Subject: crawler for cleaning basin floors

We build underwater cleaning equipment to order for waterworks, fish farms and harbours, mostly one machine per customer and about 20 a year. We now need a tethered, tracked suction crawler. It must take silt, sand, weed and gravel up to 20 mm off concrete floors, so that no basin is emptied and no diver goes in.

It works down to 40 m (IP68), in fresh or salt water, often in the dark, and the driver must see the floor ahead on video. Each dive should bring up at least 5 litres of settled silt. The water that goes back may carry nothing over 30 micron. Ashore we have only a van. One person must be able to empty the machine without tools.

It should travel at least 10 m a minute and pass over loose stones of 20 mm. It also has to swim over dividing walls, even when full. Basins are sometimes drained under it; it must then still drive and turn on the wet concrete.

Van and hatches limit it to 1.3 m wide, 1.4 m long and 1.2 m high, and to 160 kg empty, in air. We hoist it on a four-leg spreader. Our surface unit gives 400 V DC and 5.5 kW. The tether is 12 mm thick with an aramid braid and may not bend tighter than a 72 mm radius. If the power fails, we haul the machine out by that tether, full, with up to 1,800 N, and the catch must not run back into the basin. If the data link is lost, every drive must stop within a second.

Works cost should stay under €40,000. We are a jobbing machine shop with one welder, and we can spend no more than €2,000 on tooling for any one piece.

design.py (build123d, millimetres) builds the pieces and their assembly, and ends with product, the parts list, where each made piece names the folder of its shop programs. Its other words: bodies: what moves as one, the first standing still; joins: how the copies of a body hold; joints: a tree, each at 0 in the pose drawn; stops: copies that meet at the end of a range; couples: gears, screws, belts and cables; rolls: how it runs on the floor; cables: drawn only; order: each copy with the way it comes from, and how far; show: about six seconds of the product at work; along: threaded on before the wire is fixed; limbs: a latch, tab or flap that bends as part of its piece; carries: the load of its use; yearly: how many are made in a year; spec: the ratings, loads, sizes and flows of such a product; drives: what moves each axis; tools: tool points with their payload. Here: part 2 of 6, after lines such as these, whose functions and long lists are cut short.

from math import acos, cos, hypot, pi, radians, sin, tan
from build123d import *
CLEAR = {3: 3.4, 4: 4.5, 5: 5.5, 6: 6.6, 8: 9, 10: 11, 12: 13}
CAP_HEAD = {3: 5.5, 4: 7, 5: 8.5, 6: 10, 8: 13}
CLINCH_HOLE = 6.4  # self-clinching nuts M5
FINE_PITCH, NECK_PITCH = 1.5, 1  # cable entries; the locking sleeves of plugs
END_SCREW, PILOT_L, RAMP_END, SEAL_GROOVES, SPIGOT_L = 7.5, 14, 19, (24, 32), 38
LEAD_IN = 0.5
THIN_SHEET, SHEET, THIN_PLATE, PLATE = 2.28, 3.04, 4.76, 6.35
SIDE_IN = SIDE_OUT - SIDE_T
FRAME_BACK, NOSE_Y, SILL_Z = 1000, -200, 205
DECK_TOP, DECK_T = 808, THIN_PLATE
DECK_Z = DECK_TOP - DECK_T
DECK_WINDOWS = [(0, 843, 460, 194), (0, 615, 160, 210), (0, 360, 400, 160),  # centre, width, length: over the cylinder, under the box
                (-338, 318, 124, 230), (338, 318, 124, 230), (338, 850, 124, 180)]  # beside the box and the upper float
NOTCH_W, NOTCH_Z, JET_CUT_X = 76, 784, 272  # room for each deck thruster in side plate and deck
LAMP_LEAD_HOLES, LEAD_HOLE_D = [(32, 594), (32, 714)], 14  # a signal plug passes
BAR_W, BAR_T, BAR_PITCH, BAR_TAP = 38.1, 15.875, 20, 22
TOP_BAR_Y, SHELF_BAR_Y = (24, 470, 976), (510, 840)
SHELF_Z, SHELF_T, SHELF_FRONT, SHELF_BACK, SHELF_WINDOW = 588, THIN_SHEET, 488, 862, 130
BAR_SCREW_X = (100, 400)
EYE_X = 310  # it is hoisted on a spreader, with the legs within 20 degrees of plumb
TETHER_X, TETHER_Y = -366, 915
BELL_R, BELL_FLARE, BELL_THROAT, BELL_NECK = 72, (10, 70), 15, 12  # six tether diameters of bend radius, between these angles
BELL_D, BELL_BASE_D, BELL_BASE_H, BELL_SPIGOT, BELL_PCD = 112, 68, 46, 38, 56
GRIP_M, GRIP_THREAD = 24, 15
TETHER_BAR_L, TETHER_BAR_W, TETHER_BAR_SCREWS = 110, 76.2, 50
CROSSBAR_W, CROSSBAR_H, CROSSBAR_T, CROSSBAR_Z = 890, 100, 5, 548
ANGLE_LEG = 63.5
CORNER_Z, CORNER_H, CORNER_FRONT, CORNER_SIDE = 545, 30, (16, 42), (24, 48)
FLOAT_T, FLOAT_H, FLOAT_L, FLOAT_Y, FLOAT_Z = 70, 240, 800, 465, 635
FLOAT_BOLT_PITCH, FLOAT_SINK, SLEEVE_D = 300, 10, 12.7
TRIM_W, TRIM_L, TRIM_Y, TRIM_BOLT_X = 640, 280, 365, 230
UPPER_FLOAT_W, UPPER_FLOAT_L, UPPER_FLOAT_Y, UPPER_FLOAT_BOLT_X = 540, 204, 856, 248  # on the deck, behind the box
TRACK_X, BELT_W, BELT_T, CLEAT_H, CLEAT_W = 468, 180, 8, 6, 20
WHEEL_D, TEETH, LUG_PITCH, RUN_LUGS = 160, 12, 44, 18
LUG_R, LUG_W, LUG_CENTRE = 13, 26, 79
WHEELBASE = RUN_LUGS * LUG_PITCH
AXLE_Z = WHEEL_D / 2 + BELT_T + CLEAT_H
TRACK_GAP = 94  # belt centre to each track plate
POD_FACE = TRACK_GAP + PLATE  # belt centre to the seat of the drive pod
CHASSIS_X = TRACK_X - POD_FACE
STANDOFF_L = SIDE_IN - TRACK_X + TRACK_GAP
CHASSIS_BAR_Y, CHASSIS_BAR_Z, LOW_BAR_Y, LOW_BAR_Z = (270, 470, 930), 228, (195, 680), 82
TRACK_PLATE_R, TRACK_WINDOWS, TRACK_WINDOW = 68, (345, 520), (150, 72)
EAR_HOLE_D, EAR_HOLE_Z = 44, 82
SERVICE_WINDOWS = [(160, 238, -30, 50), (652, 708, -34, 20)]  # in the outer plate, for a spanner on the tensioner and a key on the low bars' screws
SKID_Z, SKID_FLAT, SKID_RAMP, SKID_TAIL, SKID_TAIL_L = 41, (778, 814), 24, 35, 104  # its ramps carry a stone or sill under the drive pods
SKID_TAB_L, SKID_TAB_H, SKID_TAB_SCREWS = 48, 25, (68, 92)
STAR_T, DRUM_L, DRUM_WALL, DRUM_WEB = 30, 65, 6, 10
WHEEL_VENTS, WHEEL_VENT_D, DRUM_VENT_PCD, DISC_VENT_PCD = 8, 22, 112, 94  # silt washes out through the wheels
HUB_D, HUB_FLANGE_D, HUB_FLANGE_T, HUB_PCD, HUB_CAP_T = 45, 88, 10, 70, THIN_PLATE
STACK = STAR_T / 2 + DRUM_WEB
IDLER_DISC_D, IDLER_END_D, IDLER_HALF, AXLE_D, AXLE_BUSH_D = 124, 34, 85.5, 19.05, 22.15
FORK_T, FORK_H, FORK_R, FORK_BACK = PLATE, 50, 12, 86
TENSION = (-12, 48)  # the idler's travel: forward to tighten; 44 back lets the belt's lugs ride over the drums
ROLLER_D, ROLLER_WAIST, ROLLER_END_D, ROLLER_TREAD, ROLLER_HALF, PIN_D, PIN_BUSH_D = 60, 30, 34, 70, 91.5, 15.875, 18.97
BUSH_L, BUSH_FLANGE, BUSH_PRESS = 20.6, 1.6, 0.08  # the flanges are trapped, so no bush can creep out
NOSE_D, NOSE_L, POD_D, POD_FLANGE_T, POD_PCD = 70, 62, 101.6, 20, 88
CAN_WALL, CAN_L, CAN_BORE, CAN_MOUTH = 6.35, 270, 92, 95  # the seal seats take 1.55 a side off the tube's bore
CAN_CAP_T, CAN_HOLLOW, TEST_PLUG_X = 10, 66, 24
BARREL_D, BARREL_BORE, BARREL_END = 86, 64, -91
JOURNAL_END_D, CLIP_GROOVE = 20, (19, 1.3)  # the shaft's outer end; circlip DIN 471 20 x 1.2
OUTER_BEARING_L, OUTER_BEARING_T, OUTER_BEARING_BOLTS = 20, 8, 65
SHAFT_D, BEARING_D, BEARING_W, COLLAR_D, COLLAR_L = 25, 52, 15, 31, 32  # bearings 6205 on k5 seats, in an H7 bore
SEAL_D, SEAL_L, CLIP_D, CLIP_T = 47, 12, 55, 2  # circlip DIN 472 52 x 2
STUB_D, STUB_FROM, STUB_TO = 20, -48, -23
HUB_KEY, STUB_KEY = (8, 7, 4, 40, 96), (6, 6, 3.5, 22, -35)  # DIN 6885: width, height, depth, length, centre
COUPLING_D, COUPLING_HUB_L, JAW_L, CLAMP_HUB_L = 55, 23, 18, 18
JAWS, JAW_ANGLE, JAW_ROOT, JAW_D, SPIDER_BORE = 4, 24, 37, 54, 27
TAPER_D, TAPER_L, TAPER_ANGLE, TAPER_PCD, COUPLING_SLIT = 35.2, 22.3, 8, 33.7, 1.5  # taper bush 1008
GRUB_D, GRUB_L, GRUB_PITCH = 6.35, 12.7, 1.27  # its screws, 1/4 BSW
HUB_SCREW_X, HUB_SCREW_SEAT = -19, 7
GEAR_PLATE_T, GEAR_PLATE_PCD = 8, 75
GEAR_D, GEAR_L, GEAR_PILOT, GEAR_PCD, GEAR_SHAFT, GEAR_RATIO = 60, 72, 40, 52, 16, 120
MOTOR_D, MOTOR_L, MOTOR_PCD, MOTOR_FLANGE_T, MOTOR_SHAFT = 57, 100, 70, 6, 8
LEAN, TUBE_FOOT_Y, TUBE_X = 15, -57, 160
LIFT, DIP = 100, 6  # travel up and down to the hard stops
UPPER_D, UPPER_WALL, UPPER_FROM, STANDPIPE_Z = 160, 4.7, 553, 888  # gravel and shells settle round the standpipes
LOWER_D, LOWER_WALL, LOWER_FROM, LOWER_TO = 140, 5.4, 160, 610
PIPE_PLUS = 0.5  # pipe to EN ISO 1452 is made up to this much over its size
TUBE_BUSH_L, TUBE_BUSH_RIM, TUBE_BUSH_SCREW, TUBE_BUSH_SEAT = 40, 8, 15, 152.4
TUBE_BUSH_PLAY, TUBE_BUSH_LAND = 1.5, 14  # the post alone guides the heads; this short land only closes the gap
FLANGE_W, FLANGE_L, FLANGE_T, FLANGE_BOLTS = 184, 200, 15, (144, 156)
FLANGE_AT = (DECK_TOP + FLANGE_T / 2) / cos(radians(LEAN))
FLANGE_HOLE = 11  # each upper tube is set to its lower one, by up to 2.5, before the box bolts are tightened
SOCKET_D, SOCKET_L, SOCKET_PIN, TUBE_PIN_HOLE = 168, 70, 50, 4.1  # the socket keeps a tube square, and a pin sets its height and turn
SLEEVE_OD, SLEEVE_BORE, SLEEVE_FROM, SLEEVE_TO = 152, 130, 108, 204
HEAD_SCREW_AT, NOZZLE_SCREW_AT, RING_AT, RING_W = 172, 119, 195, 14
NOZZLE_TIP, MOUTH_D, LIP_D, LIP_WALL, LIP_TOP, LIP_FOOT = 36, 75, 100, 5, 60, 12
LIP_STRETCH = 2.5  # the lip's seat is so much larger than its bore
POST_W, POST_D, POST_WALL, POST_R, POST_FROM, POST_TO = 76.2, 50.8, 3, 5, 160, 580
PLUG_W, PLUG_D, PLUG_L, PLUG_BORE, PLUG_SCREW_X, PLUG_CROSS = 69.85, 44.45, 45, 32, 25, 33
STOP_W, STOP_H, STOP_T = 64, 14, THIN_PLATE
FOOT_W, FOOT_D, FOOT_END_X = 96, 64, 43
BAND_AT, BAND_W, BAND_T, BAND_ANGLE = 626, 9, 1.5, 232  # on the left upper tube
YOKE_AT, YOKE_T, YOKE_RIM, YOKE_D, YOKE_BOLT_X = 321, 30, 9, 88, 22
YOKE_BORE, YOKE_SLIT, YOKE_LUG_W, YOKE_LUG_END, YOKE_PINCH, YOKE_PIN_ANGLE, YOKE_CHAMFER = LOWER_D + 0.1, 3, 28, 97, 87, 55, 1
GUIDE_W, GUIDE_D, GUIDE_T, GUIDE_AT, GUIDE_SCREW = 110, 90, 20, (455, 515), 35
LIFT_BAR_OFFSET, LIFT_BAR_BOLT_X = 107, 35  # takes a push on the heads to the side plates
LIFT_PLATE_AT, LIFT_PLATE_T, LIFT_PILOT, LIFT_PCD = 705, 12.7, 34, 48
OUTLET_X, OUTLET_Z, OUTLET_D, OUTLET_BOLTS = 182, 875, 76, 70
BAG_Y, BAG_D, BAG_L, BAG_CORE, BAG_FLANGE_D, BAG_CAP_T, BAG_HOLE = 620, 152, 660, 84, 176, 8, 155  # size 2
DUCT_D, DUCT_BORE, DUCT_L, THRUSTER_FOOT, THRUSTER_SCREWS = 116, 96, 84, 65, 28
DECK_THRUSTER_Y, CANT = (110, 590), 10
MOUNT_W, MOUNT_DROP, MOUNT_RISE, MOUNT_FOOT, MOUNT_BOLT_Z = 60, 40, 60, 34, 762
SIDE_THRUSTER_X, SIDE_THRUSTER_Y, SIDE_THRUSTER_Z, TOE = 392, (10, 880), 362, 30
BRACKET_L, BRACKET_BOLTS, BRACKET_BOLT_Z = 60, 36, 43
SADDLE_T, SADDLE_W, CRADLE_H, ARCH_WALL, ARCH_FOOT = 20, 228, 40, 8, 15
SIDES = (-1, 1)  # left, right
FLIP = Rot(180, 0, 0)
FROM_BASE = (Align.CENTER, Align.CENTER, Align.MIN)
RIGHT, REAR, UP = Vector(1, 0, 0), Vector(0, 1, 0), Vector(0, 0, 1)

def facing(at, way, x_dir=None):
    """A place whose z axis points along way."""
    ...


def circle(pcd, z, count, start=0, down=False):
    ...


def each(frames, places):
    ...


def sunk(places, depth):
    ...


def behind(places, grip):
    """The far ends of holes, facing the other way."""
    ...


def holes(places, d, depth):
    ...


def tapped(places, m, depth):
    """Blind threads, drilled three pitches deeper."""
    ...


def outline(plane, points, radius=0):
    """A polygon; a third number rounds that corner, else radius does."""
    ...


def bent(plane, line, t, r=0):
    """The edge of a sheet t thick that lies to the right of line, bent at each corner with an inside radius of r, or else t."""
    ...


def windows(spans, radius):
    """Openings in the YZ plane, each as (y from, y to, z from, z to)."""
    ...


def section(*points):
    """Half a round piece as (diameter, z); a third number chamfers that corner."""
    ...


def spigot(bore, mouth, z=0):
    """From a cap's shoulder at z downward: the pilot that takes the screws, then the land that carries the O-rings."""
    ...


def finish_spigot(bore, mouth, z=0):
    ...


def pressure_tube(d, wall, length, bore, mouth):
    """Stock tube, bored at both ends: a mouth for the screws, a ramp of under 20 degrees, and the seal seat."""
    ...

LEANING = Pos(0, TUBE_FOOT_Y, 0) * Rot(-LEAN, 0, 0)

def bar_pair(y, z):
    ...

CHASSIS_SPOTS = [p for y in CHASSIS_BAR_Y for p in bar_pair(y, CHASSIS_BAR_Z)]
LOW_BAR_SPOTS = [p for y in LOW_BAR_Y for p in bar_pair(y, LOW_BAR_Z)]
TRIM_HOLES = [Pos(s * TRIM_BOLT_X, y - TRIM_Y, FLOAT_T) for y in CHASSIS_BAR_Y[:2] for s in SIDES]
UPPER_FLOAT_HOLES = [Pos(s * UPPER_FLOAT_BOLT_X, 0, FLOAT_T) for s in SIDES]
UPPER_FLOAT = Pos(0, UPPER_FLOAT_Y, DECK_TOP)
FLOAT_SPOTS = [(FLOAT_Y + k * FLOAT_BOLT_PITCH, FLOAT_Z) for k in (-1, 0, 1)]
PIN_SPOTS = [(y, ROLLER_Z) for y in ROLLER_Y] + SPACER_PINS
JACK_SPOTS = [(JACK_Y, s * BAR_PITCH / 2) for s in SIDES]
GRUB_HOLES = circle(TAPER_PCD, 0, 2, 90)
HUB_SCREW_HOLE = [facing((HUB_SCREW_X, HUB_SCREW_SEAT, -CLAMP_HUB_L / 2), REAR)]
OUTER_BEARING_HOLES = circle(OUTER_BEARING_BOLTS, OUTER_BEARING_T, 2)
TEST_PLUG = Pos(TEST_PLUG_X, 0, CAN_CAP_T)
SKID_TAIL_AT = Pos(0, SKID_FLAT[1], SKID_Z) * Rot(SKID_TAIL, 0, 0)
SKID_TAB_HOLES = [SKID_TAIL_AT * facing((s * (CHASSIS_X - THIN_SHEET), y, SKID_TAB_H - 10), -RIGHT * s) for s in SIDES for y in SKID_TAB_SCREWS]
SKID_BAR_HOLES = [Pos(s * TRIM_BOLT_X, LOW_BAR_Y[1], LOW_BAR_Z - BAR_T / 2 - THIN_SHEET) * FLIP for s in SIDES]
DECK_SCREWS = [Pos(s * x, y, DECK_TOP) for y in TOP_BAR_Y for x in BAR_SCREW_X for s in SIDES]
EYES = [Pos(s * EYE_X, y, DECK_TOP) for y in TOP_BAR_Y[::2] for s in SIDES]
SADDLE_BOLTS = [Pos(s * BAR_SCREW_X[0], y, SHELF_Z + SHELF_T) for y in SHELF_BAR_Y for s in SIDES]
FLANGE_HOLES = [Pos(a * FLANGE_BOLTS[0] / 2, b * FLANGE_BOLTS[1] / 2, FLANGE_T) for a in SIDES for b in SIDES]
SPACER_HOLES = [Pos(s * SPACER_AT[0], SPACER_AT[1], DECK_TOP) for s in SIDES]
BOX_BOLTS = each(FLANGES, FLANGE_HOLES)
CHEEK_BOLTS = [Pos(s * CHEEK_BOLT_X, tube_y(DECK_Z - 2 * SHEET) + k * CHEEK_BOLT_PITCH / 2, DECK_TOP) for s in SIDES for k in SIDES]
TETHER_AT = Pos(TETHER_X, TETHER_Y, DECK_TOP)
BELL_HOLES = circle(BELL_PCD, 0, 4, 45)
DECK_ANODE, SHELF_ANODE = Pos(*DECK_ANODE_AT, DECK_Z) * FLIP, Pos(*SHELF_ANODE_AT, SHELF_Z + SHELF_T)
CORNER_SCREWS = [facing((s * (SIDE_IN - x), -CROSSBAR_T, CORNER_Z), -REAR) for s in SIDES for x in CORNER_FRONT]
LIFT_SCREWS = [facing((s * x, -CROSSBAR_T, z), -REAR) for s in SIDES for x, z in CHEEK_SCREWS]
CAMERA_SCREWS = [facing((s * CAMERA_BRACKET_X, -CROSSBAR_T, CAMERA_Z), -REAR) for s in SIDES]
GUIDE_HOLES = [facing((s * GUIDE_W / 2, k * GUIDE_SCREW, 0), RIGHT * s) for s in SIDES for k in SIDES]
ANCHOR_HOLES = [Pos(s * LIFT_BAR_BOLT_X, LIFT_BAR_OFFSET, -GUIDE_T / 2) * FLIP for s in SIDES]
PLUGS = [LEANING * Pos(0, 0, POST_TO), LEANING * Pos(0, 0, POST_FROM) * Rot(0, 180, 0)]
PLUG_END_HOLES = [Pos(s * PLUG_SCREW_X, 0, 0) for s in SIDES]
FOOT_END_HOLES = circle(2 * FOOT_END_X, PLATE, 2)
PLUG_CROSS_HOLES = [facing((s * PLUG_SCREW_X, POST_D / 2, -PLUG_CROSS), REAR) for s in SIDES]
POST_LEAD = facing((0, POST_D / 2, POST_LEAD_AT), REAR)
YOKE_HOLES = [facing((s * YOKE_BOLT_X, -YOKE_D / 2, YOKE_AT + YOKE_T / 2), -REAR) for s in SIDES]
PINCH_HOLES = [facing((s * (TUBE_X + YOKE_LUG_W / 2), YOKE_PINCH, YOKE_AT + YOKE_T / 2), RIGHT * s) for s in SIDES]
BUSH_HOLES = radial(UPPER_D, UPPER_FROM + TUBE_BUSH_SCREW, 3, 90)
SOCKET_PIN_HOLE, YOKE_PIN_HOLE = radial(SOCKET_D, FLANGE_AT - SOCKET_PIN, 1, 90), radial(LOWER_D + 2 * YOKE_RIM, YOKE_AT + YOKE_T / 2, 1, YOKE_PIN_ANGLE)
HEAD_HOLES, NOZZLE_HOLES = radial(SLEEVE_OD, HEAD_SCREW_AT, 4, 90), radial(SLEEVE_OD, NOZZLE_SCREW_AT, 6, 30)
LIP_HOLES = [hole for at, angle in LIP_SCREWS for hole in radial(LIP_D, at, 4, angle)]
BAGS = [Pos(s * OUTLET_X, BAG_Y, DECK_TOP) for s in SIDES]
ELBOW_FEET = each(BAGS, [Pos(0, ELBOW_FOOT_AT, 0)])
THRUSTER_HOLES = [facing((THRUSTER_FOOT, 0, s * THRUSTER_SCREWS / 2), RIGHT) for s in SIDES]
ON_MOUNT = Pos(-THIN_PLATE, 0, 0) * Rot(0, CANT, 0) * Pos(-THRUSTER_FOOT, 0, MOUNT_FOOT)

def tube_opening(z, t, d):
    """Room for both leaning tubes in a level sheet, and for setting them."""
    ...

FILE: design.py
def make_deck():
    with BuildPart() as deck:
        with BuildSketch(Plane.XY.offset(DECK_Z)):
            with Locations((0, FRAME_BACK / 2)):
                RectangleRounded(2 * SIDE_IN - 1, FRAME_BACK, 4)
            for x, y, width, length in DECK_WINDOWS:
                with Locations((x, y)):
                    RectangleRounded(width, length, 40, mode=Mode.SUBTRACT)
            with Locations(*[(s * SIDE_IN, y) for s in SIDES for y in DECK_THRUSTER_Y]):
                SlotOverall(2 * (SIDE_IN - JET_CUT_X), DUCT_D + 14, mode=Mode.SUBTRACT)
        extrude(amount=DECK_T)
        extrude(tube_opening(DECK_Z, DECK_T, SOCKET_D), DECK_T, mode=Mode.SUBTRACT)
        holes(DECK_SCREWS + CHEEK_BOLTS + SPACER_HOLES + sunk(BOX_BOLTS, FLANGE_T), CLEAR[6], DECK_T)
        holes([DECK_ANODE] + each([UPPER_FLOAT], sunk(UPPER_FLOAT_HOLES, FLOAT_T)), CLEAR[8], DECK_T)
        holes(BAGS, BAG_HOLE, DECK_T)
        holes(ELBOW_FEET, CLINCH_HOLE, DECK_T)
        holes(EYES, CLEAR[12], DECK_T)
        holes([TETHER_AT], BELL_SPIGOT, DECK_T)
        holes(each([TETHER_AT], BELL_HOLES), CLEAR[6], DECK_T)
    return deck.part


def make_shelf():
    middle, bay = sum(SHELF_BAR_Y) / 2, SHELF_BAR_Y[1] - SHELF_BAR_Y[0] - BAR_W - 8
    with BuildPart() as shelf:
        with BuildSketch(Plane.XY.offset(SHELF_Z)):
            with Locations((0, (SHELF_FRONT + SHELF_BACK) / 2)):
                RectangleRounded(SADDLE_W, SHELF_BACK - SHELF_FRONT, 4)
            with Locations((0, middle)):
                RectangleRounded(SHELF_WINDOW, bay, 30, mode=Mode.SUBTRACT)  # lets water pass when it swims
            with Locations(*[(s * OUTLET_X, BAG_Y) for s in SIDES]):
                Circle(BAG_D / 2 + 8, mode=Mode.SUBTRACT)
        extrude(amount=SHELF_T)
        holes(SADDLE_BOLTS, CLEAR[6], SHELF_T)
        holes([SHELF_ANODE], CLEAR[8], SHELF_T)
    return shelf.part


def bar_ends(length):
    return [facing((s * length / 2, y, 0), RIGHT * s) for s in SIDES for y, _ in bar_pair(0, 0)]


def make_frame_bar():
    with BuildPart() as bar:
        Box(2 * SIDE_IN, BAR_W, BAR_T)
        tapped(bar_ends(2 * SIDE_IN), 8, BAR_TAP)
        holes([Pos(s * x, 0, BAR_T / 2) for x in BAR_SCREW_X for s in SIDES], 6, BAR_T)
        holes([Pos(s * EYE_X, 0, BAR_T / 2) for s in SIDES], 12, BAR_T)
    return bar.part


def make_chassis_bar():
    with BuildPart() as bar:
        Box(2 * CHASSIS_X, BAR_W, BAR_T)
        tapped(bar_ends(2 * CHASSIS_X), 8, BAR_TAP)
        holes([Pos(s * TRIM_BOLT_X, 0, BAR_T / 2) for s in SIDES], 8, BAR_T)
    return bar.part


def make_lift_bar():
    with BuildPart() as bar:
        Box(2 * SIDE_IN, BAR_W, BAR_T)
        tapped(bar_ends(2 * SIDE_IN), 8, BAR_TAP)
        holes([Pos(s * LIFT_BAR_BOLT_X, 0, BAR_T / 2) for s in SIDES], 8, BAR_T)
    return bar.part


def make_stand_off():
    with BuildPart() as block:
        Box(STANDOFF_L, BAR_W, BAR_T)
        holes(bar_ends(STANDOFF_L)[2:], CLEAR[8], STANDOFF_L)
    return block.part


def make_tether_bar():
    """Its tapped end lies on the left side plate, at x = 0."""
    bell = Pos(SIDE_IN + TETHER_X, 0, BAR_T / 2)
    with BuildPart() as bar:
        Box(TETHER_BAR_L, TETHER_BAR_W, BAR_T, align=(Align.MIN, Align.CENTER, Align.CENTER))
        holes([bell], BELL_SPIGOT, BAR_T)
        holes(each([bell], BELL_HOLES), CLEAR[6], BAR_T)
        tapped([facing((0, s * TETHER_BAR_SCREWS / 2, 0), -RIGHT) for s in SIDES], 8, BAR_TAP)
    return bar.part


def make_tether_bell():
    """It stands on the deck at z = 0. Its spigot passes deck and bar, and takes the tether's grip from below."""
    throat, low, spigot_r = BELL_THROAT / 2, -DECK_T - BAR_T, BELL_SPIGOT / 2 - 0.15
    with BuildPart() as bell:
        with BuildSketch(Plane.XZ):
            with BuildLine():
                mouth = JernArc((throat, BELL_NECK), REAR.rotate(Axis.Z, -BELL_FLARE[0]), BELL_R, BELL_FLARE[0] - BELL_FLARE[1]) @ 1
                Polyline(mouth, (BELL_D / 2 - 1, mouth.Y), (BELL_D / 2, mouth.Y - 1), (BELL_D / 2, mouth.Y - 6), (BELL_BASE_D / 2, BELL_BASE_H), (BELL_BASE_D / 2, 0),
                         (spigot_r, 0), (spigot_r, low + 1), (spigot_r - 1, low), (throat, low), (throat, BELL_NECK))
            make_face()
        revolve(axis=Axis.Z)
        holes([Pos(0, 0, low) * FLIP], GRIP_M, GRIP_THREAD + 1)
        holes([Pos(0, 0, low) * FLIP], GRIP_M - FINE_PITCH, -low)
        tapped(behind(BELL_HOLES, 0), 6, 16)
    return bell.part


def make_crossbar():
    with BuildPart() as bar:
        with BuildSketch(Plane.XZ):
            with Locations((0, CROSSBAR_Z)):
                RectangleRounded(CROSSBAR_W, CROSSBAR_H, 3)
        extrude(amount=CROSSBAR_T)
        holes(CORNER_SCREWS + LIFT_SCREWS, CLEAR[6], CROSSBAR_T)
        holes(CAMERA_SCREWS, CLEAR[5], CROSSBAR_T)
    return bar.part


ANGLE = [(0, 0), (ANGLE_LEG, 0), (ANGLE_LEG, PLATE), (PLATE, PLATE), (PLATE, ANGLE_LEG), (0, ANGLE_LEG)]


def make_corner_bracket():
    with BuildPart() as bracket:
        extrude(outline(Plane.XY, ANGLE), CORNER_H / 2, both=True)
        holes([facing((x, 0, 0), -REAR) for x in CORNER_FRONT] + [facing((0, y, 0), -RIGHT) for y in CORNER_SIDE], 6, PLATE)
    return bracket.part


def make_thruster_bracket():
    """Drilled for a thruster toed either way."""
    feet = [Pos(SIDE_IN - SIDE_THRUSTER_X, 0, 0) * Rot(0, 0, a * TOE) * Pos(0, b * THRUSTER_SCREWS / 2, 0) * FLIP for a in SIDES for b in SIDES]
    with BuildPart() as bracket:
        extrude(outline(Plane.XZ, ANGLE), BRACKET_L / 2, both=True)
        holes(feet, CLEAR[5], PLATE)
        holes([facing((0, s * BRACKET_BOLTS / 2, BRACKET_BOLT_Z), -RIGHT) for s in SIDES], CLEAR[6], PLATE)
    return bracket.part


def make_thruster_mount():
    """Its straight leg lies on the side plate at x = 0, and the other leans out through the notch."""
    t, a = THIN_PLATE, radians(CANT)
    with BuildPart() as mount:
        extrude(bent(Plane.XZ, [(-t, -MOUNT_DROP), (-t, 0), (MOUNT_RISE * sin(a) - t, MOUNT_RISE * cos(a))], t), MOUNT_W / 2, both=True)
        holes([facing((0, s * BRACKET_BOLTS / 2, MOUNT_BOLT_Z - NOTCH_Z), RIGHT) for s in SIDES], CLEAR[6], t)
        holes(sunk(each([ON_MOUNT], THRUSTER_HOLES), -t), CLEAR[5], t)
    return mount.part


def make_skid():
    """From under the rear low bar, below both drive pods, and up to two tabs on the track plates."""
    t, top, (first, last) = THIN_SHEET, LOW_BAR_Z - BAR_T / 2, SKID_FLAT
    half, tail = CHASSIS_X - 2 * t, (SKID_TAIL_AT * Pos(0, SKID_TAIL_L, 0)).position
    line = [(LOW_BAR_Y[1] - BAR_W / 2, top), (first - (top - SKID_Z) / tan(radians(SKID_RAMP)), top), (first, SKID_Z), (last, SKID_Z), (tail.Y, tail.Z)]
    with BuildPart() as skid:
        extrude(bent(Plane.YZ, line, t), half, both=True)
        for s in SIDES:
            tab = [(s * (half - 1), 0), (s * (half + t), 0), (s * (half + t), SKID_TAB_H)]
            extrude(SKID_TAIL_AT * bent(Plane.XZ.offset(SKID_TAB_L / 2 - SKID_TAIL_L), tab[::s], t), SKID_TAB_L / 2, both=True)
        holes(SKID_BAR_HOLES, CLEAR[8], t)
        holes(SKID_TAB_HOLES, CLEAR[6], t)
    return skid.part


def foam_block(length, width, bolts):
    with BuildPart() as block:
        with BuildSketch():
            RectangleRounded(length, width, 12)
        extrude(amount=FLOAT_T)
        chamfer(block.faces().sort_by(Axis.Z)[-1].edges(), 4)
        holes(bolts, 13, FLOAT_T)
        holes(bolts, 22, FLOAT_SINK)
    return block.part


def make_float():
    return foam_block(FLOAT_L, FLOAT_H, [Pos(y - FLOAT_Y, 0, FLOAT_T) for y, _ in FLOAT_SPOTS])


def make_trim_float():
    return foam_block(TRIM_W, TRIM_L, TRIM_HOLES)


def make_upper_float():
    return foam_block(UPPER_FLOAT_W, UPPER_FLOAT_L, UPPER_FLOAT_HOLES)


def tube(d, bore, z0, z1):
    with BuildPart() as piece:
        revolve(section((bore, z0), (d, z0), (d, z1), (bore, z1)), Axis.Z)
    return piece.part


def make_float_sleeve():
    return tube(SLEEVE_D, SLEEVE_D - 4, 0, FLOAT_T - FLOAT_SINK)


# ================================================================ tracks
def track_plate_holes():
    """What both plates of a track share: tension slot, windows, pin and jack bar screws."""
    with BuildSketch(Plane.YZ) as sketch:
        with Locations((sum(TENSION) / 2, 0)):
            SlotCenterToCenter(TENSION[1] - TENSION[0], CLEAR[10])
        with Locations(*[(y, 8) for y in TRACK_WINDOWS]):
            SlotOverall(*TRACK_WINDOW)
        with Locations(*PIN_SPOTS, *JACK_SPOTS):
            Circle(CLEAR[8] / 2)
    return sketch.sketch


def make_inner_track_plate():
    r, top = TRACK_PLATE_R, CHASSIS_BAR_Z - AXLE_Z + 18
    first, middle, last = CHASSIS_BAR_Y
    ears = [p for y in (middle, first) for p in ((y + 70, r), (y + 30, top), (y - 30, top), (y - 70, r))]
    shape = [(-r, -r, 60), (WHEELBASE + 50, -r, 50), (last + 30, top - 36), (last + 30, top), (last - 30, top), (last - 110, r), *ears, (-r, r, 60)]
    pod = facing((PLATE, WHEELBASE, 0), RIGHT, REAR)
    with BuildPart() as plate:
        extrude(outline(Plane.YZ, shape, 10), PLATE, dir=RIGHT)
        extrude(track_plate_holes(), PLATE, mode=Mode.SUBTRACT)
        holes([facing((PLATE, y, z - AXLE_Z), RIGHT) for y, z in CHASSIS_SPOTS + LOW_BAR_SPOTS], CLEAR[8], PLATE)
        holes([pod], NOSE_D, PLATE)
        holes([facing((PLATE, y, EAR_HOLE_Z), RIGHT) for y in (first, middle, last - 35)], EAR_HOLE_D, PLATE)
        holes(each([pod], circle(POD_PCD, 0, 6)), CLEAR[6], PLATE)
        holes([facing((PLATE, hole.position.Y, hole.position.Z - AXLE_Z), RIGHT) for hole in SKID_TAB_HOLES[:2]], 6, PLATE)
    return plate.part


def make_outer_track_plate():
    with BuildPart() as plate:
        with BuildSketch(Plane.YZ):
            with Locations((WHEELBASE / 2, 0)):
                SlotCenterToCenter(WHEELBASE, 2 * TRACK_PLATE_R)
            with Locations((WHEELBASE, 0)):
                Circle(JOURNAL_END_D / 2 + 3, mode=Mode.SUBTRACT)
                with GridLocations(OUTER_BEARING_BOLTS, 0, 2, 1):
                    Circle(CLEAR[8] / 2, mode=Mode.SUBTRACT)
        extrude(amount=PLATE)
        extrude(windows(SERVICE_WINDOWS, 6), PLATE, mode=Mode.SUBTRACT)
        extrude(track_plate_holes(), PLATE, mode=Mode.SUBTRACT)
    return plate.part


def belt_stations():
    """One place for each lug, on the line between the axles, with y pointing out of the loop."""
    runs = [Pos(k * LUG_PITCH, 0) * Rot(0, 0, a) for k in range(1, RUN_LUGS) for a in (0, 180)]
    return runs + [Pos(y, 0) * Rot(0, 0, s * 360 * k / TEETH) for y, s in ((0, 1), (WHEELBASE, -1)) for k in range(TEETH // 2 + 1)]


def make_track_belt():
    with BuildPart() as belt:
        with BuildSketch(Plane.YZ):
            with Locations(*each(belt_stations(), [Pos(0, LUG_CENTRE)])):
                Circle(LUG_R)
            with Locations((WHEELBASE / 2, 0)):
                SlotCenterToCenter(WHEELBASE, WHEEL_D + BELT_T, mode=Mode.INTERSECT)
        extrude(amount=LUG_W / 2, both=True)
        with BuildSketch(Plane.YZ):
            with Locations((WHEELBASE / 2, 0)):
                SlotCenterToCenter(WHEELBASE, WHEEL_D + 2 * BELT_T)
            with Locations(*each(belt_stations(), [Pos(0, AXLE_Z - CLEAT_H)])):
                Rectangle(CLEAT_W, 2 * CLEAT_H)
            with Locations((WHEELBASE / 2, 0)):
                SlotCenterToCenter(WHEELBASE, 2 * AXLE_Z, mode=Mode.INTERSECT)
                SlotCenterToCenter(WHEELBASE, WHEEL_D, mode=Mode.SUBTRACT)
        extrude(amount=BELT_W / 2, both=True)
    return belt.part


def wheel_holes(z):
    return circle(HUB_PCD, z, 4, 45)


def wheel_vents(pcd, z, depth):
    holes(circle(pcd, z, WHEEL_VENTS, 180 / WHEEL_VENTS), WHEEL_VENT_D, depth)


def make_drum():
    inside = WHEEL_D - 2 * DRUM_WALL
    with BuildPart() as drum:
        revolve(section((HUB_D, 0, LEAD_IN), (WHEEL_D, 0, 2), (WHEEL_D, DRUM_L, 2), (inside, DRUM_L, 1), (inside, DRUM_WEB, 3), (HUB_D, DRUM_WEB, LEAD_IN)), Axis.Z)
        holes(wheel_holes(DRUM_WEB), CLEAR[6], DRUM_WEB)
        wheel_vents(DRUM_VENT_PCD, DRUM_WEB, DRUM_WEB)
    return drum.part


def make_star_wheel():
    with BuildPart() as star:
        with BuildSketch():
            Circle(WHEEL_D / 2)
            with PolarLocations(LUG_CENTRE, TEETH):
                Circle(LUG_R + 0.5, mode=Mode.SUBTRACT)
            Circle(HUB_D / 2, mode=Mode.SUBTRACT)
        extrude(amount=STAR_T / 2, both=True)
        holes(wheel_holes(STAR_T / 2), CLEAR[6], STAR_T)
        wheel_vents(DISC_VENT_PCD, STAR_T / 2, STAR_T)
    return star.part


def make_idler_disc():
    z = STAR_T / 2
    with BuildPart() as disc:
        revolve(section((HUB_D, -z, LEAD_IN), (IDLER_DISC_D, -z, 1), (IDLER_DISC_D, z, 1), (HUB_D, z, LEAD_IN)), Axis.Z)
        holes(wheel_holes(z), CLEAR[6], STAR_T)
        wheel_vents(DISC_VENT_PCD, z, STAR_T)
    return disc.part


def keyway(d, key, z0, z1):
    """DIN 6885 keyway through a bore, on its +x side."""
    width, height, depth = key[:3]
    with Locations((0, 0, z0)):
        Box(d / 2 + height - depth + 0.3, width, z1 - z0, align=(Align.MIN, Align.CENTER, Align.MIN), mode=Mode.SUBTRACT)

def make_sprocket_hub():
    back, seat = -STACK - HUB_FLANGE_T, HUB_D - 0.1
    with BuildPart() as hub:
        revolve(section((SHAFT_D, back, LEAD_IN), (HUB_FLANGE_D, back, 1), (HUB_FLANGE_D, -STACK, LEAD_IN), (seat, -STACK), (seat, STACK - 0.5, 1), (SHAFT_D, STACK - 0.5, LEAD_IN)), Axis.Z)
        keyway(SHAFT_D, HUB_KEY, back, STACK)
        holes(wheel_holes(-STACK), 6, HUB_FLANGE_T)
    return hub.part


def make_hub_cap():
    with BuildPart() as cap:
        Cylinder(HUB_FLANGE_D / 2, HUB_CAP_T, align=FROM_BASE)
        holes([Pos(0, 0, HUB_CAP_T)], JOURNAL_END_D + 0.4, HUB_CAP_T)
        holes(wheel_holes(HUB_CAP_T), CLEAR[6], HUB_CAP_T)
    return cap.part


def make_outer_bearing():
    with BuildPart() as bearing:
        with BuildSketch():
            SlotOverall(OUTER_BEARING_BOLTS + 25, 25)
        extrude(amount=OUTER_BEARING_T)
        Cylinder(JOURNAL_END_D + 1, OUTER_BEARING_L, align=FROM_BASE)
        holes([Pos(0, 0, OUTER_BEARING_L)], JOURNAL_END_D + 0.1, OUTER_BEARING_L)
        holes(OUTER_BEARING_HOLES, CLEAR[8], OUTER_BEARING_T)
    return bearing.part


def bushed_bore(half, bush, clear):
    """The inside of a wheel that takes a bush at each end, from top to bottom."""
    seat = half - BUSH_L - 1
    return [(bush, half, LEAD_IN), (bush, seat), (clear, seat), (clear, -seat), (bush, -seat), (bush, -half, LEAD_IN)]


def make_idler_hub():
    back, seat = -STACK - HUB_FLANGE_T, HUB_D - 0.1
    with BuildPart() as hub:
        revolve(section((IDLER_END_D, -IDLER_HALF, 1), (IDLER_END_D, back), (HUB_FLANGE_D, back, 1), (HUB_FLANGE_D, -STACK, LEAD_IN), (seat, -STACK), (seat, STACK + 2, 1),
                        (IDLER_END_D, STACK + 2), (IDLER_END_D, IDLER_HALF, 1), *bushed_bore(IDLER_HALF, AXLE_BUSH_D, 20.5)), Axis.Z)
        holes(wheel_holes(-STACK), 6, HUB_FLANGE_T)
    return hub.part


def make_road_roller():
    half, waist = ROLLER_HALF, STAR_T / 2
    with BuildPart() as roller:
        revolve(section((ROLLER_END_D, -half, 1), (ROLLER_END_D, -ROLLER_TREAD), (ROLLER_D, -ROLLER_TREAD, 2), (ROLLER_D, -waist), (ROLLER_WAIST, -waist), (ROLLER_WAIST, waist), (ROLLER_D, waist),
                        (ROLLER_D, ROLLER_TREAD, 2), (ROLLER_END_D, ROLLER_TREAD), (ROLLER_END_D, half, 1), *bushed_bore(half, PIN_BUSH_D, 17)), Axis.Z)
    return roller.part


def pin(d, half, m):
    """Bright bar, tapped at both ends."""
    with BuildPart() as piece:
        revolve(section((0, -half), (d, -half, LEAD_IN), (d, half, LEAD_IN), (0, half)), Axis.Z)
        tapped([Pos(0, 0, half), Pos(0, 0, -half) * FLIP], m, 18)
    return piece.part


def make_roller_pin():
    return pin(PIN_D, TRACK_GAP, 8)


def make_idler_axle():
    return pin(AXLE_D, TRACK_GAP - FORK_T, 10)


def stirrup(half, t, r, reach, height, hole):
    """A U of strip round the origin: legs along y with round ends and a hole in each, its back at reach."""
    out, back = half + t, reach + t
    with BuildPart() as piece:
        extrude(outline(Plane.XY, [(-out, 0), (-half, 0), (-half, reach, r), (half, reach, r), (half, 0), (out, 0), (out, back, r + t), (-out, back, r + t)]), height / 2, both=True)
        with Locations(*[facing((s * half, 0, 0), RIGHT * s) for s in SIDES]):
            Cylinder(height / 2, t, align=FROM_BASE)
        holes([facing((s * out, 0, 0), RIGHT * s) for s in SIDES], hole, t)
    return piece.part


def make_idler_fork():
    return stirrup(TRACK_GAP - FORK_T, FORK_T, FORK_R, FORK_BACK, FORK_H, CLEAR[10])


def make_jack_bar():
    with BuildPart() as bar:
        Box(2 * TRACK_GAP, BAR_W, BAR_T)
        tapped(bar_ends(2 * TRACK_GAP), 8, BAR_TAP)
        holes([Pos(0, 0, BAR_T / 2)], 12, BAR_T)
    return bar.part


# ================================================================ drive pod
def make_bearing_housing():
    nose, flange, shoulder, clip = NOSE_D - 0.05, -POD_FLANGE_T, COLLAR_L + BEARING_W, -BEARING_W
    outside = [(nose, NOSE_L, 1), (nose, 0), (POD_D, 0, LEAD_IN), (POD_D, flange, LEAD_IN), *spigot(CAN_BORE, CAN_MOUTH, flange), (BARREL_D, flange - SPIGOT_L), (BARREL_D, BARREL_END, LEAD_IN)]
    inside = [(BARREL_BORE, BARREL_END, LEAD_IN), (BARREL_BORE, clip - 7), (BEARING_D, clip - 7, 1), (BEARING_D, clip - CLIP_T - 0.15), (CLIP_D, clip - CLIP_T - 0.15), (CLIP_D, clip), (BEARING_D, clip),
              (BEARING_D, shoulder), (BEARING_D - 8, shoulder), (BEARING_D - 8, NOSE_L - SEAL_L), (SEAL_D, NOSE_L - SEAL_L), (SEAL_D, NOSE_L, LEAD_IN)]
    with BuildPart() as housing:
        revolve(section(*outside, *inside), Axis.Z)
        finish_spigot(CAN_BORE, CAN_MOUTH, flange)
        tapped(circle(POD_PCD, 0, 6), 6, 11)
        tapped(circle(GEAR_PLATE_PCD, BARREL_END, 4, down=True), 5, 10)
    return housing.part


def key_plane(d, key):
    return Plane(origin=(d / 2 - key[2], 0, key[4]), x_dir=UP, z_dir=RIGHT)


def make_sprocket_shaft():
    """It runs in the pod's two ball bearings and, beyond the sprocket, in a third on the outer track plate."""
    step, end = POD_FACE + STACK, POD_FACE + TRACK_GAP + 2
    hub_seat, stub, journal = SHAFT_D - 0.03, STUB_D - 0.03, JOURNAL_END_D - 0.03
    clip, (floor, width) = step + HUB_CAP_T, CLIP_GROOVE
    with BuildPart() as shaft:
        revolve(section((0, STUB_FROM), (stub, STUB_FROM, LEAD_IN), (stub, STUB_TO), (SHAFT_D, STUB_TO, LEAD_IN), (SHAFT_D, 0), (COLLAR_D, 0, 0.3), (COLLAR_D, COLLAR_L, 0.3), (SHAFT_D, COLLAR_L),
                        (SHAFT_D, NOSE_L + 1), (hub_seat, NOSE_L + 2), (hub_seat, step, LEAD_IN), (journal, step),
                        (journal, clip), (floor, clip), (floor, clip + width), (journal, clip + width), (journal, end, 1), (0, end)), Axis.Z)
        for d, key in ((SHAFT_D, HUB_KEY), (STUB_D, STUB_KEY)):
            with BuildSketch(key_plane(d, key)):
                SlotOverall(key[3], key[0])
            extrude(amount=key[1], mode=Mode.SUBTRACT)
        tapped([Pos(0, 0, end)], 8, 18)  # centre hole DIN 332 D, which takes a puller
    return shaft.part


def make_gearhead_plate():
    t, pilot = GEAR_PLATE_T, BARREL_BORE - 0.05
    with BuildPart() as plate:
        revolve(section((GEAR_PILOT, 0, LEAD_IN), (BARREL_D, 0, LEAD_IN), (BARREL_D, t, LEAD_IN), (pilot, t), (pilot, t + 3, LEAD_IN), (GEAR_PILOT, t + 3, LEAD_IN)), Axis.Z)
        holes(circle(GEAR_PCD, t + 3, 4, 45), CLEAR[5], t + 3)
        holes(circle(GEAR_PLATE_PCD, t, 4), CLEAR[5], t)
    return plate.part


def make_motor_can():
    return pressure_tube(POD_D, CAN_WALL, CAN_L, CAN_BORE, CAN_MOUTH)


def make_can_cap():
    with BuildPart() as cap:
        revolve(section((0, CAN_CAP_T), (POD_D, CAN_CAP_T, 1), (POD_D, 0, LEAD_IN), *spigot(CAN_BORE, CAN_MOUTH), (CAN_HOLLOW, -SPIGOT_L, LEAD_IN), (CAN_HOLLOW, -2), (0, -2)), Axis.Z)
        finish_spigot(CAN_BORE, CAN_MOUTH)
        holes([Pos(0, 0, CAN_CAP_T)], 16, CAN_CAP_T + 2)
        holes([TEST_PLUG], 12, CAN_CAP_T + 2)
    return cap.part


def make_gearhead_case():
    with BuildPart() as case:
        revolve(section((GEAR_SHAFT + 0.1, 3), (GEAR_PILOT - 0.03, 3, LEAD_IN), (GEAR_PILOT - 0.03, 0), (GEAR_D, 0, LEAD_IN), (GEAR_D, -GEAR_L), (20.1, -GEAR_L), (20.1, -54), (44, -54), (44, -14), (GEAR_SHAFT + 0.1, -14)), Axis.Z)
        with BuildSketch(Plane.XY.offset(-GEAR_L)):
            RectangleRounded(GEAR_D, GEAR_D, 5)
            Circle(GEAR_D / 2 - 5, mode=Mode.SUBTRACT)
        extrude(amount=12)
        holes(circle(GEAR_PCD, 0, 4, 45), 5, 11)
        holes(circle(MOTOR_PCD, -GEAR_L, 4, 45, down=True), 4, 12)
        holes([Pos(0, 0, -GEAR_L) * FLIP], 38, 2)
    return case.part


def make_gearhead_output():
    with BuildPart() as carrier:
        revolve(section((0, 39), (GEAR_SHAFT, 39, LEAD_IN), (GEAR_SHAFT, -14.1), (43.5, -14.1), (43.5, -49.8), (0, -49.8)), Axis.Z)
        with Locations((GEAR_SHAFT / 2 - 0.5, 0, 26)):
            Box(5, 5, 25)
    return carrier.part


def make_gearhead_input():
    with BuildPart() as sun:
        revolve(section((0, -50), (30, -50), (30, -53.9), (20, -53.9), (20, 3 - GEAR_L), (MOTOR_SHAFT + 0.02, 3 - GEAR_L), (MOTOR_SHAFT + 0.02, -53), (0, -53)), Axis.Z)
        keyway(MOTOR_SHAFT, (3, 3, 1.8), 3 - GEAR_L, -53)
    return sun.part


def make_track_motor_stator():
    bearing = MOTOR_SHAFT + 0.1
    with BuildPart() as stator:
        revolve(section((bearing, 1.9), (37.95, 1.9), (37.95, 0), (MOTOR_D, 0), (MOTOR_D, 18 - MOTOR_L), (48, 18 - MOTOR_L), (48, -MOTOR_L, 2), (0, -MOTOR_L), (0, -86), (bearing, -86), (bearing, -72), (29, -72), (29, -12), (bearing, -12)), Axis.Z)
        with BuildSketch():
            RectangleRounded(GEAR_D, GEAR_D, 5)
            Circle(MOTOR_D / 2 - 5, mode=Mode.SUBTRACT)
        extrude(amount=-MOTOR_FLANGE_T)
        holes(circle(MOTOR_PCD, 0, 4, 45), CLEAR[4], MOTOR_FLANGE_T)
    return stator.part


def make_track_motor_rotor():
    with BuildPart() as rotor:
        revolve(section((0, 19), (MOTOR_SHAFT, 19, LEAD_IN), (MOTOR_SHAFT, -12.1), (28, -12.1), (28, -71.9), (MOTOR_SHAFT, -71.9), (MOTOR_SHAFT, -85), (0, -85)), Axis.Z)
        with Locations((MOTOR_SHAFT / 2 - 0.3, 0, 11)):
            Box(3, 3, 12)
    return rotor.part


def jaws(start, length, mode=Mode.ADD):
    """A ring of jaws that stand on z = 0, the first centred on the angle start."""
    for place in circle(0, 0, JAWS, start - JAW_ANGLE / 2):
        revolve(place * section((JAW_ROOT, 0), (JAW_D, 0), (JAW_D, length), (JAW_ROOT, length)), Axis.Z, JAW_ANGLE, mode=mode)


def taper(depth):
    return TAPER_D - 2 * depth * tan(radians(TAPER_ANGLE / 2)), -depth


def make_coupling():
    """The hub on the sprocket shaft. Its half of each screw's hole carries the thread."""
    with BuildPart() as hub:
        revolve(section(taper(0), (COUPLING_D, 0), (COUPLING_D, -COUPLING_HUB_L, 1), taper(COUPLING_HUB_L)), Axis.Z)
        jaws(180 / JAWS, JAW_L - 2)
        holes(GRUB_HOLES, GRUB_D, COUPLING_HUB_L)
    return hub.part


def make_coupling_bush():
    """The screws bottom in its half holes, and drive it into the taper until it closes on the shaft."""
    with BuildPart() as bush:
        revolve(section((STUB_D, 0), taper(0), taper(TAPER_L), (STUB_D, -TAPER_L, LEAD_IN)), Axis.Z)
        keyway(STUB_D, STUB_KEY, -TAPER_L, 0)
        Box(TAPER_D, COUPLING_SLIT, TAPER_L, align=(Align.MAX, Align.CENTER, Align.MAX), mode=Mode.SUBTRACT)
        holes(GRUB_HOLES, GRUB_D, GRUB_L)
    return bush.part


def make_coupling_bush_screw():
    with BuildPart() as screw:
        revolve(section((0, -GRUB_L), (GRUB_D, -GRUB_L, 1), (GRUB_D, 0, LEAD_IN), (0, 0)), Axis.Z)
        hexagon(GRUB_D / 2, -4, 0, Mode.SUBTRACT)
    return screw.part


def make_coupling_spider():
    with BuildPart() as spider:
        add(tube(JAW_D - 1, SPIDER_BORE, 0, JAW_L))
        for start in (0, 180 / JAWS):
            jaws(start, JAW_L, Mode.SUBTRACT)
    return spider.part


def make_coupling_clamp_hub():
    bore = GEAR_SHAFT + 0.03
    with BuildPart() as hub:
        revolve(section((bore, 0), (COUPLING_D, 0), (COUPLING_D, -CLAMP_HUB_L, 1), (bore, -CLAMP_HUB_L, LEAD_IN)), Axis.Z)
        jaws(180 / JAWS, JAW_L - 2)
        keyway(GEAR_SHAFT, (5, 5, 3), -CLAMP_HUB_L, 0)
        Box(COUPLING_D, COUPLING_SLIT, CLAMP_HUB_L, align=(Align.MAX, Align.CENTER, Align.MAX), mode=Mode.SUBTRACT)
        holes(sunk(HUB_SCREW_HOLE, -COUPLING_D / 2), CAP_HEAD[6] + 1, COUPLING_D / 2)
        holes(HUB_SCREW_HOLE, CLEAR[6], HUB_SCREW_SEAT)
        holes(HUB_SCREW_HOLE, 6, COUPLING_D)
    return hub.part


def make_key(key):
    with BuildPart() as piece:
        with BuildSketch():
            SlotOverall(key[3], key[0])
        extrude(amount=key[1])
    return piece.part


def make_circlip(d=CLIP_D, bore=CLIP_D - 9.4, t=CLIP_T, gap=12):
    with BuildPart() as clip:
        with BuildSketch():
            Circle(d / 2)
            Circle(bore / 2, mode=Mode.SUBTRACT)
            with Locations((d / 2, 0)):
                Rectangle(14, gap, mode=Mode.SUBTRACT)
        extrude(amount=t)
    return clip.part


def make_bush(shaft, seat):
    d = seat + BUSH_PRESS
    with BuildPart() as bush:
        revolve(section((shaft + 0.15, -BUSH_L), (d, -BUSH_L, LEAD_IN), (d, 0), (d + 6.35, 0), (d + 6.35, BUSH_FLANGE), (shaft + 0.15, BUSH_FLANGE)), Axis.Z)
    return bush.part


# ================================================================ tubes, heads and lift
def level_cut(z, keep):
    """Cuts a leaning piece level at height z."""
    split(bisect_by=Plane(LEANING.inverse() * Pos(0, 0, z)), keep=keep)


BUSH_SEAT = [(TUBE_BUSH_SEAT + 1, UPPER_FROM), (TUBE_BUSH_SEAT, UPPER_FROM + LEAD_IN), (TUBE_BUSH_SEAT, UPPER_FROM + TUBE_BUSH_L + 1), (UPPER_D - 2 * UPPER_WALL, UPPER_FROM + TUBE_BUSH_L + 3)]
BUSH_INSERTS = sunk(BUSH_HOLES, (UPPER_D - TUBE_BUSH_SEAT) / 2 + 0.3)


def make_upper_tube():
    with BuildPart() as pipe:
        revolve(section(*BUSH_SEAT, (BUSH_SEAT[-1][0], STANDPIPE_Z + UPPER_D), (UPPER_D, STANDPIPE_Z + UPPER_D), (UPPER_D, UPPER_FROM)), Axis.Z)
        level_cut(STANDPIPE_Z, Keep.BOTTOM)
        holes(BUSH_HOLES, CLEAR[4], UPPER_WALL + 1)
        holes(SOCKET_PIN_HOLE, TUBE_PIN_HOLE, 12)
    return pipe.part


def make_lower_tube():
    with BuildPart() as pipe:
        add(tube(LOWER_D, LOWER_D - 2 * LOWER_WALL, LOWER_FROM, LOWER_TO))
        holes(sunk(HEAD_HOLES, (SLEEVE_OD - LOWER_D) / 2), CLEAR[5], LOWER_WALL + 1)
        holes(YOKE_PIN_HOLE, TUBE_PIN_HOLE, 18)
    return pipe.part


def make_tube_bush():
    bore, seat, low, top = LOWER_D + TUBE_BUSH_PLAY, TUBE_BUSH_SEAT - 0.25, UPPER_FROM - TUBE_BUSH_RIM, UPPER_FROM + TUBE_BUSH_L
    relief, (first, last) = bore + 3, (UPPER_FROM + TUBE_BUSH_SCREW + s * TUBE_BUSH_LAND / 2 for s in SIDES)
    with BuildPart() as bush:
        revolve(section((relief, low, 1.5), (UPPER_D, low, 1), (UPPER_D, UPPER_FROM), (seat, UPPER_FROM), (seat, top, 1), (relief, top, LEAD_IN),
                        (relief, last + 4), (bore, last), (bore, first), (relief, first - 4)), Axis.Z)
        holes(BUSH_INSERTS, 5, 7)
    return bush.part


def make_tube_flange():
    axis = Pos(0, 0, FLANGE_T / 2) * Rot(-LEAN, 0, 0)
    with BuildPart() as flange:
        with Locations(axis):
            Cylinder(SOCKET_D / 2, 2 * SOCKET_L)
        split(bisect_by=Plane.XY, keep=Keep.BOTTOM)
        with BuildSketch():
            RectangleRounded(FLANGE_W, FLANGE_L, 20)
        extrude(amount=FLANGE_T)
        with Locations(axis):
            Cylinder(UPPER_D / 2 + 0.2, FLANGE_L, mode=Mode.SUBTRACT)
        holes(each([axis * Pos(0, 0, -FLANGE_AT)], SOCKET_PIN_HOLE), TUBE_PIN_HOLE, 6)
        holes(FLANGE_HOLES, FLANGE_HOLE, FLANGE_T)
    return flange.part


def make_head_sleeve():
    socket = LOWER_D + PIPE_PLUS + 0.1
    with BuildPart() as sleeve:
        revolve(section((SLEEVE_BORE, SLEEVE_FROM, 1), (SLEEVE_OD, SLEEVE_FROM, 3), (SLEEVE_OD, SLEEVE_TO, 1), (socket, SLEEVE_TO, 1), (socket, LOWER_FROM), (SLEEVE_BORE, LOWER_FROM)), Axis.Z)
        holes(HEAD_HOLES + NOZZLE_HOLES, CLEAR[5], (SLEEVE_OD - SLEEVE_BORE) / 2 + 1)
    return sleeve.part


def make_nozzle():
    seat, plug, top = LIP_D - 2 * LIP_WALL + LIP_STRETCH, SLEEVE_BORE - 0.2, SLEEVE_FROM + 22
    outside = [(seat, NOZZLE_TIP, 2), (seat, LIP_TOP), (LIP_D, LIP_TOP), (120, 80), (120, 92), (136, 92, 2), (136, SLEEVE_FROM), (plug, SLEEVE_FROM), (plug, top, 1)]
    with BuildPart() as nozzle:
        revolve(section(*outside, (plug - 29, top, 8), (plug - 29, SLEEVE_FROM + 4), (MOUTH_D, LIP_TOP + 2), (MOUTH_D, NOZZLE_TIP, 2)), Axis.Z)
        holes(sunk(NOZZLE_HOLES, (SLEEVE_OD - plug) / 2), 5, 16)
        holes(sunk(LIP_HOLES, (LIP_D - seat) / 2), 4, 10)
    return nozzle.part


def make_lip():
    with BuildPart() as lip:
        add(tube(LIP_D, LIP_D - 2 * LIP_WALL, -LIP_TOP, LIP_TOP))
        level_cut(LIP_FOOT, Keep.TOP)
        holes(LIP_HOLES, CLEAR[4], LIP_WALL + 1)
    return lip.part


def make_head_ring():
    with BuildPart() as ring:
        add(tube(SLEEVE_OD + 3, SLEEVE_OD, -RING_W / 2, RING_W / 2))
        with Locations(facing((0, SLEEVE_OD / 2 + 6, 0), RIGHT)):
            Cylinder(5.5, 28)  # worm screw
    return ring.part


def make_tube_band():
    with BuildPart() as band:
        add(tube(UPPER_D + 2 * BAND_T, UPPER_D, -BAND_W / 2, BAND_W / 2))
        with Locations((UPPER_D / 2 + 4, 0, 0)):
            Box(7, 13, BAND_W + 4)  # ratchet head
    return band.part


def post_opening():
    with BuildSketch() as sketch:
        RectangleRounded(POST_W + 0.4, POST_D + 0.4, POST_R)
    return sketch.sketch


def yoke_blank():
    """Before its rings are slit."""
    with BuildPart() as yoke:
        with BuildSketch(Plane.XY.offset(YOKE_AT)) as shape:
            Rectangle(2 * TUBE_X, YOKE_D)
            with GridLocations(2 * TUBE_X, 0, 2, 1):
                Circle(LOWER_D / 2 + YOKE_RIM)
                Rectangle(YOKE_LUG_W, YOKE_LUG_END, align=(Align.CENTER, Align.MIN))
            fillet(shape.vertices().filter_by(lambda v: v.Y > LOWER_D / 2), 4.5)
            fillet(shape.vertices().filter_by(lambda v: abs(abs(v.Y) - YOKE_D / 2) < 0.01), 15)
            with GridLocations(2 * TUBE_X, 0, 2, 1):
                Circle(YOKE_BORE / 2, mode=Mode.SUBTRACT)
            add(post_opening(), mode=Mode.SUBTRACT)
        extrude(amount=YOKE_T)
        chamfer(yoke.faces().sort_by(Axis.Z)[-1].edges().sort_by(SortBy.LENGTH)[-2:], YOKE_CHAMFER)
        holes(YOKE_HOLES, CLEAR[6], YOKE_D)
        holes(PINCH_HOLES, CLEAR[6], YOKE_LUG_W)
        holes(each([Pos(s * TUBE_X, 0, 0) for s in SIDES], YOKE_PIN_HOLE), TUBE_PIN_HOLE, YOKE_RIM + 1)
    return yoke.part


def make_yoke():
    with BuildPart() as yoke:
        add(yoke_blank())
        with Locations(*[(s * TUBE_X, YOKE_PINCH, YOKE_AT) for s in SIDES]):
            Box(YOKE_SLIT, YOKE_PINCH, YOKE_T, align=FROM_BASE, mode=Mode.SUBTRACT)
    return yoke.part


def make_post():
    with BuildPart() as post:
        with BuildSketch(Plane.XY.offset(POST_FROM)):
            RectangleRounded(POST_W, POST_D, POST_R)
            RectangleRounded(POST_W - 2 * POST_WALL, POST_D - 2 * POST_WALL, POST_R - POST_WALL, mode=Mode.SUBTRACT)
        extrude(amount=POST_TO - POST_FROM)
        holes(each([LEANING.inverse() * plug for plug in PLUGS], PLUG_CROSS_HOLES), CLEAR[5], POST_WALL)
        holes(YOKE_HOLES, CLEAR[6], YOKE_D)
        holes([POST_LEAD], LEAD_HOLE_D, POST_WALL)
    return post.part


def make_post_plug():
    with BuildPart() as plug:
        with BuildSketch():
            RectangleRounded(PLUG_W, PLUG_D, 3)
            Circle(PLUG_BORE / 2, mode=Mode.SUBTRACT)
        extrude(amount=-PLUG_L)
        tapped(PLUG_END_HOLES, 5, 14)
        tapped(sunk(PLUG_CROSS_HOLES, (POST_D - PLUG_D) / 2), 5, 14)
    return plug.part


def make_foot_plate():
    with BuildPart() as foot:
        with BuildSketch():
            RectangleRounded(FOOT_W, FOOT_D, 5)
        extrude(amount=PLATE)
        holes(sunk(PLUG_END_HOLES, -PLATE), CLEAR[5], PLATE)
        holes([Pos(0, 0, PLATE)], 16, PLATE)
        holes(FOOT_END_HOLES, 4, PLATE)
    return foot.part


def make_guide():
    with BuildPart() as guide:
        with BuildSketch():
            RectangleRounded(GUIDE_W, GUIDE_D, 3)
            add(post_opening(), mode=Mode.SUBTRACT)
        extrude(amount=GUIDE_T / 2, both=True)
        tapped(GUIDE_HOLES, 5, 15)
    return guide.part


def make_anchor_guide():
    """The upper guide, with a tail that is bolted under the lift bar."""
    back = LIFT_BAR_OFFSET + BAR_W / 2
    with BuildPart() as guide:
        with BuildSketch():
            with Locations((0, (back - GUIDE_D / 2) / 2)):
                RectangleRounded(GUIDE_W, back + GUIDE_D / 2, 3)
            add(post_opening(), mode=Mode.SUBTRACT)
        extrude(amount=GUIDE_T / 2, both=True)
        tapped(GUIDE_HOLES, 5, 15)
        holes(ANCHOR_HOLES, CLEAR[8] + 1, GUIDE_T)
    return guide.part


def make_lift_stop():
    """Lies on the back of the post under the upper plug's screws, and lands on the upper guide."""
    drop = POST_TO - PLUG_CROSS - DIP - GUIDE_AT[1] - GUIDE_T
    with BuildPart() as stop:
        with BuildSketch():
            with Locations((0, STOP_H / 2 - drop)):
                RectangleRounded(STOP_W, STOP_H, 2)
        extrude(amount=STOP_T)
        holes([Pos(s * PLUG_SCREW_X, 0, STOP_T) for s in SIDES], CLEAR[5], STOP_T)
    return stop.part


def make_lift_motor_plate():
    with BuildPart() as plate:
        with BuildSketch():
            RectangleRounded(GUIDE_W, GUIDE_D, 3)
            Circle(LIFT_PILOT / 2, mode=Mode.SUBTRACT)
        extrude(amount=LIFT_PLATE_T / 2, both=True)
        holes(circle(LIFT_PCD, LIFT_PLATE_T / 2, 4, 45), CLEAR[5], LIFT_PLATE_T)
        tapped(GUIDE_HOLES, 5, 15)
    return plate.part
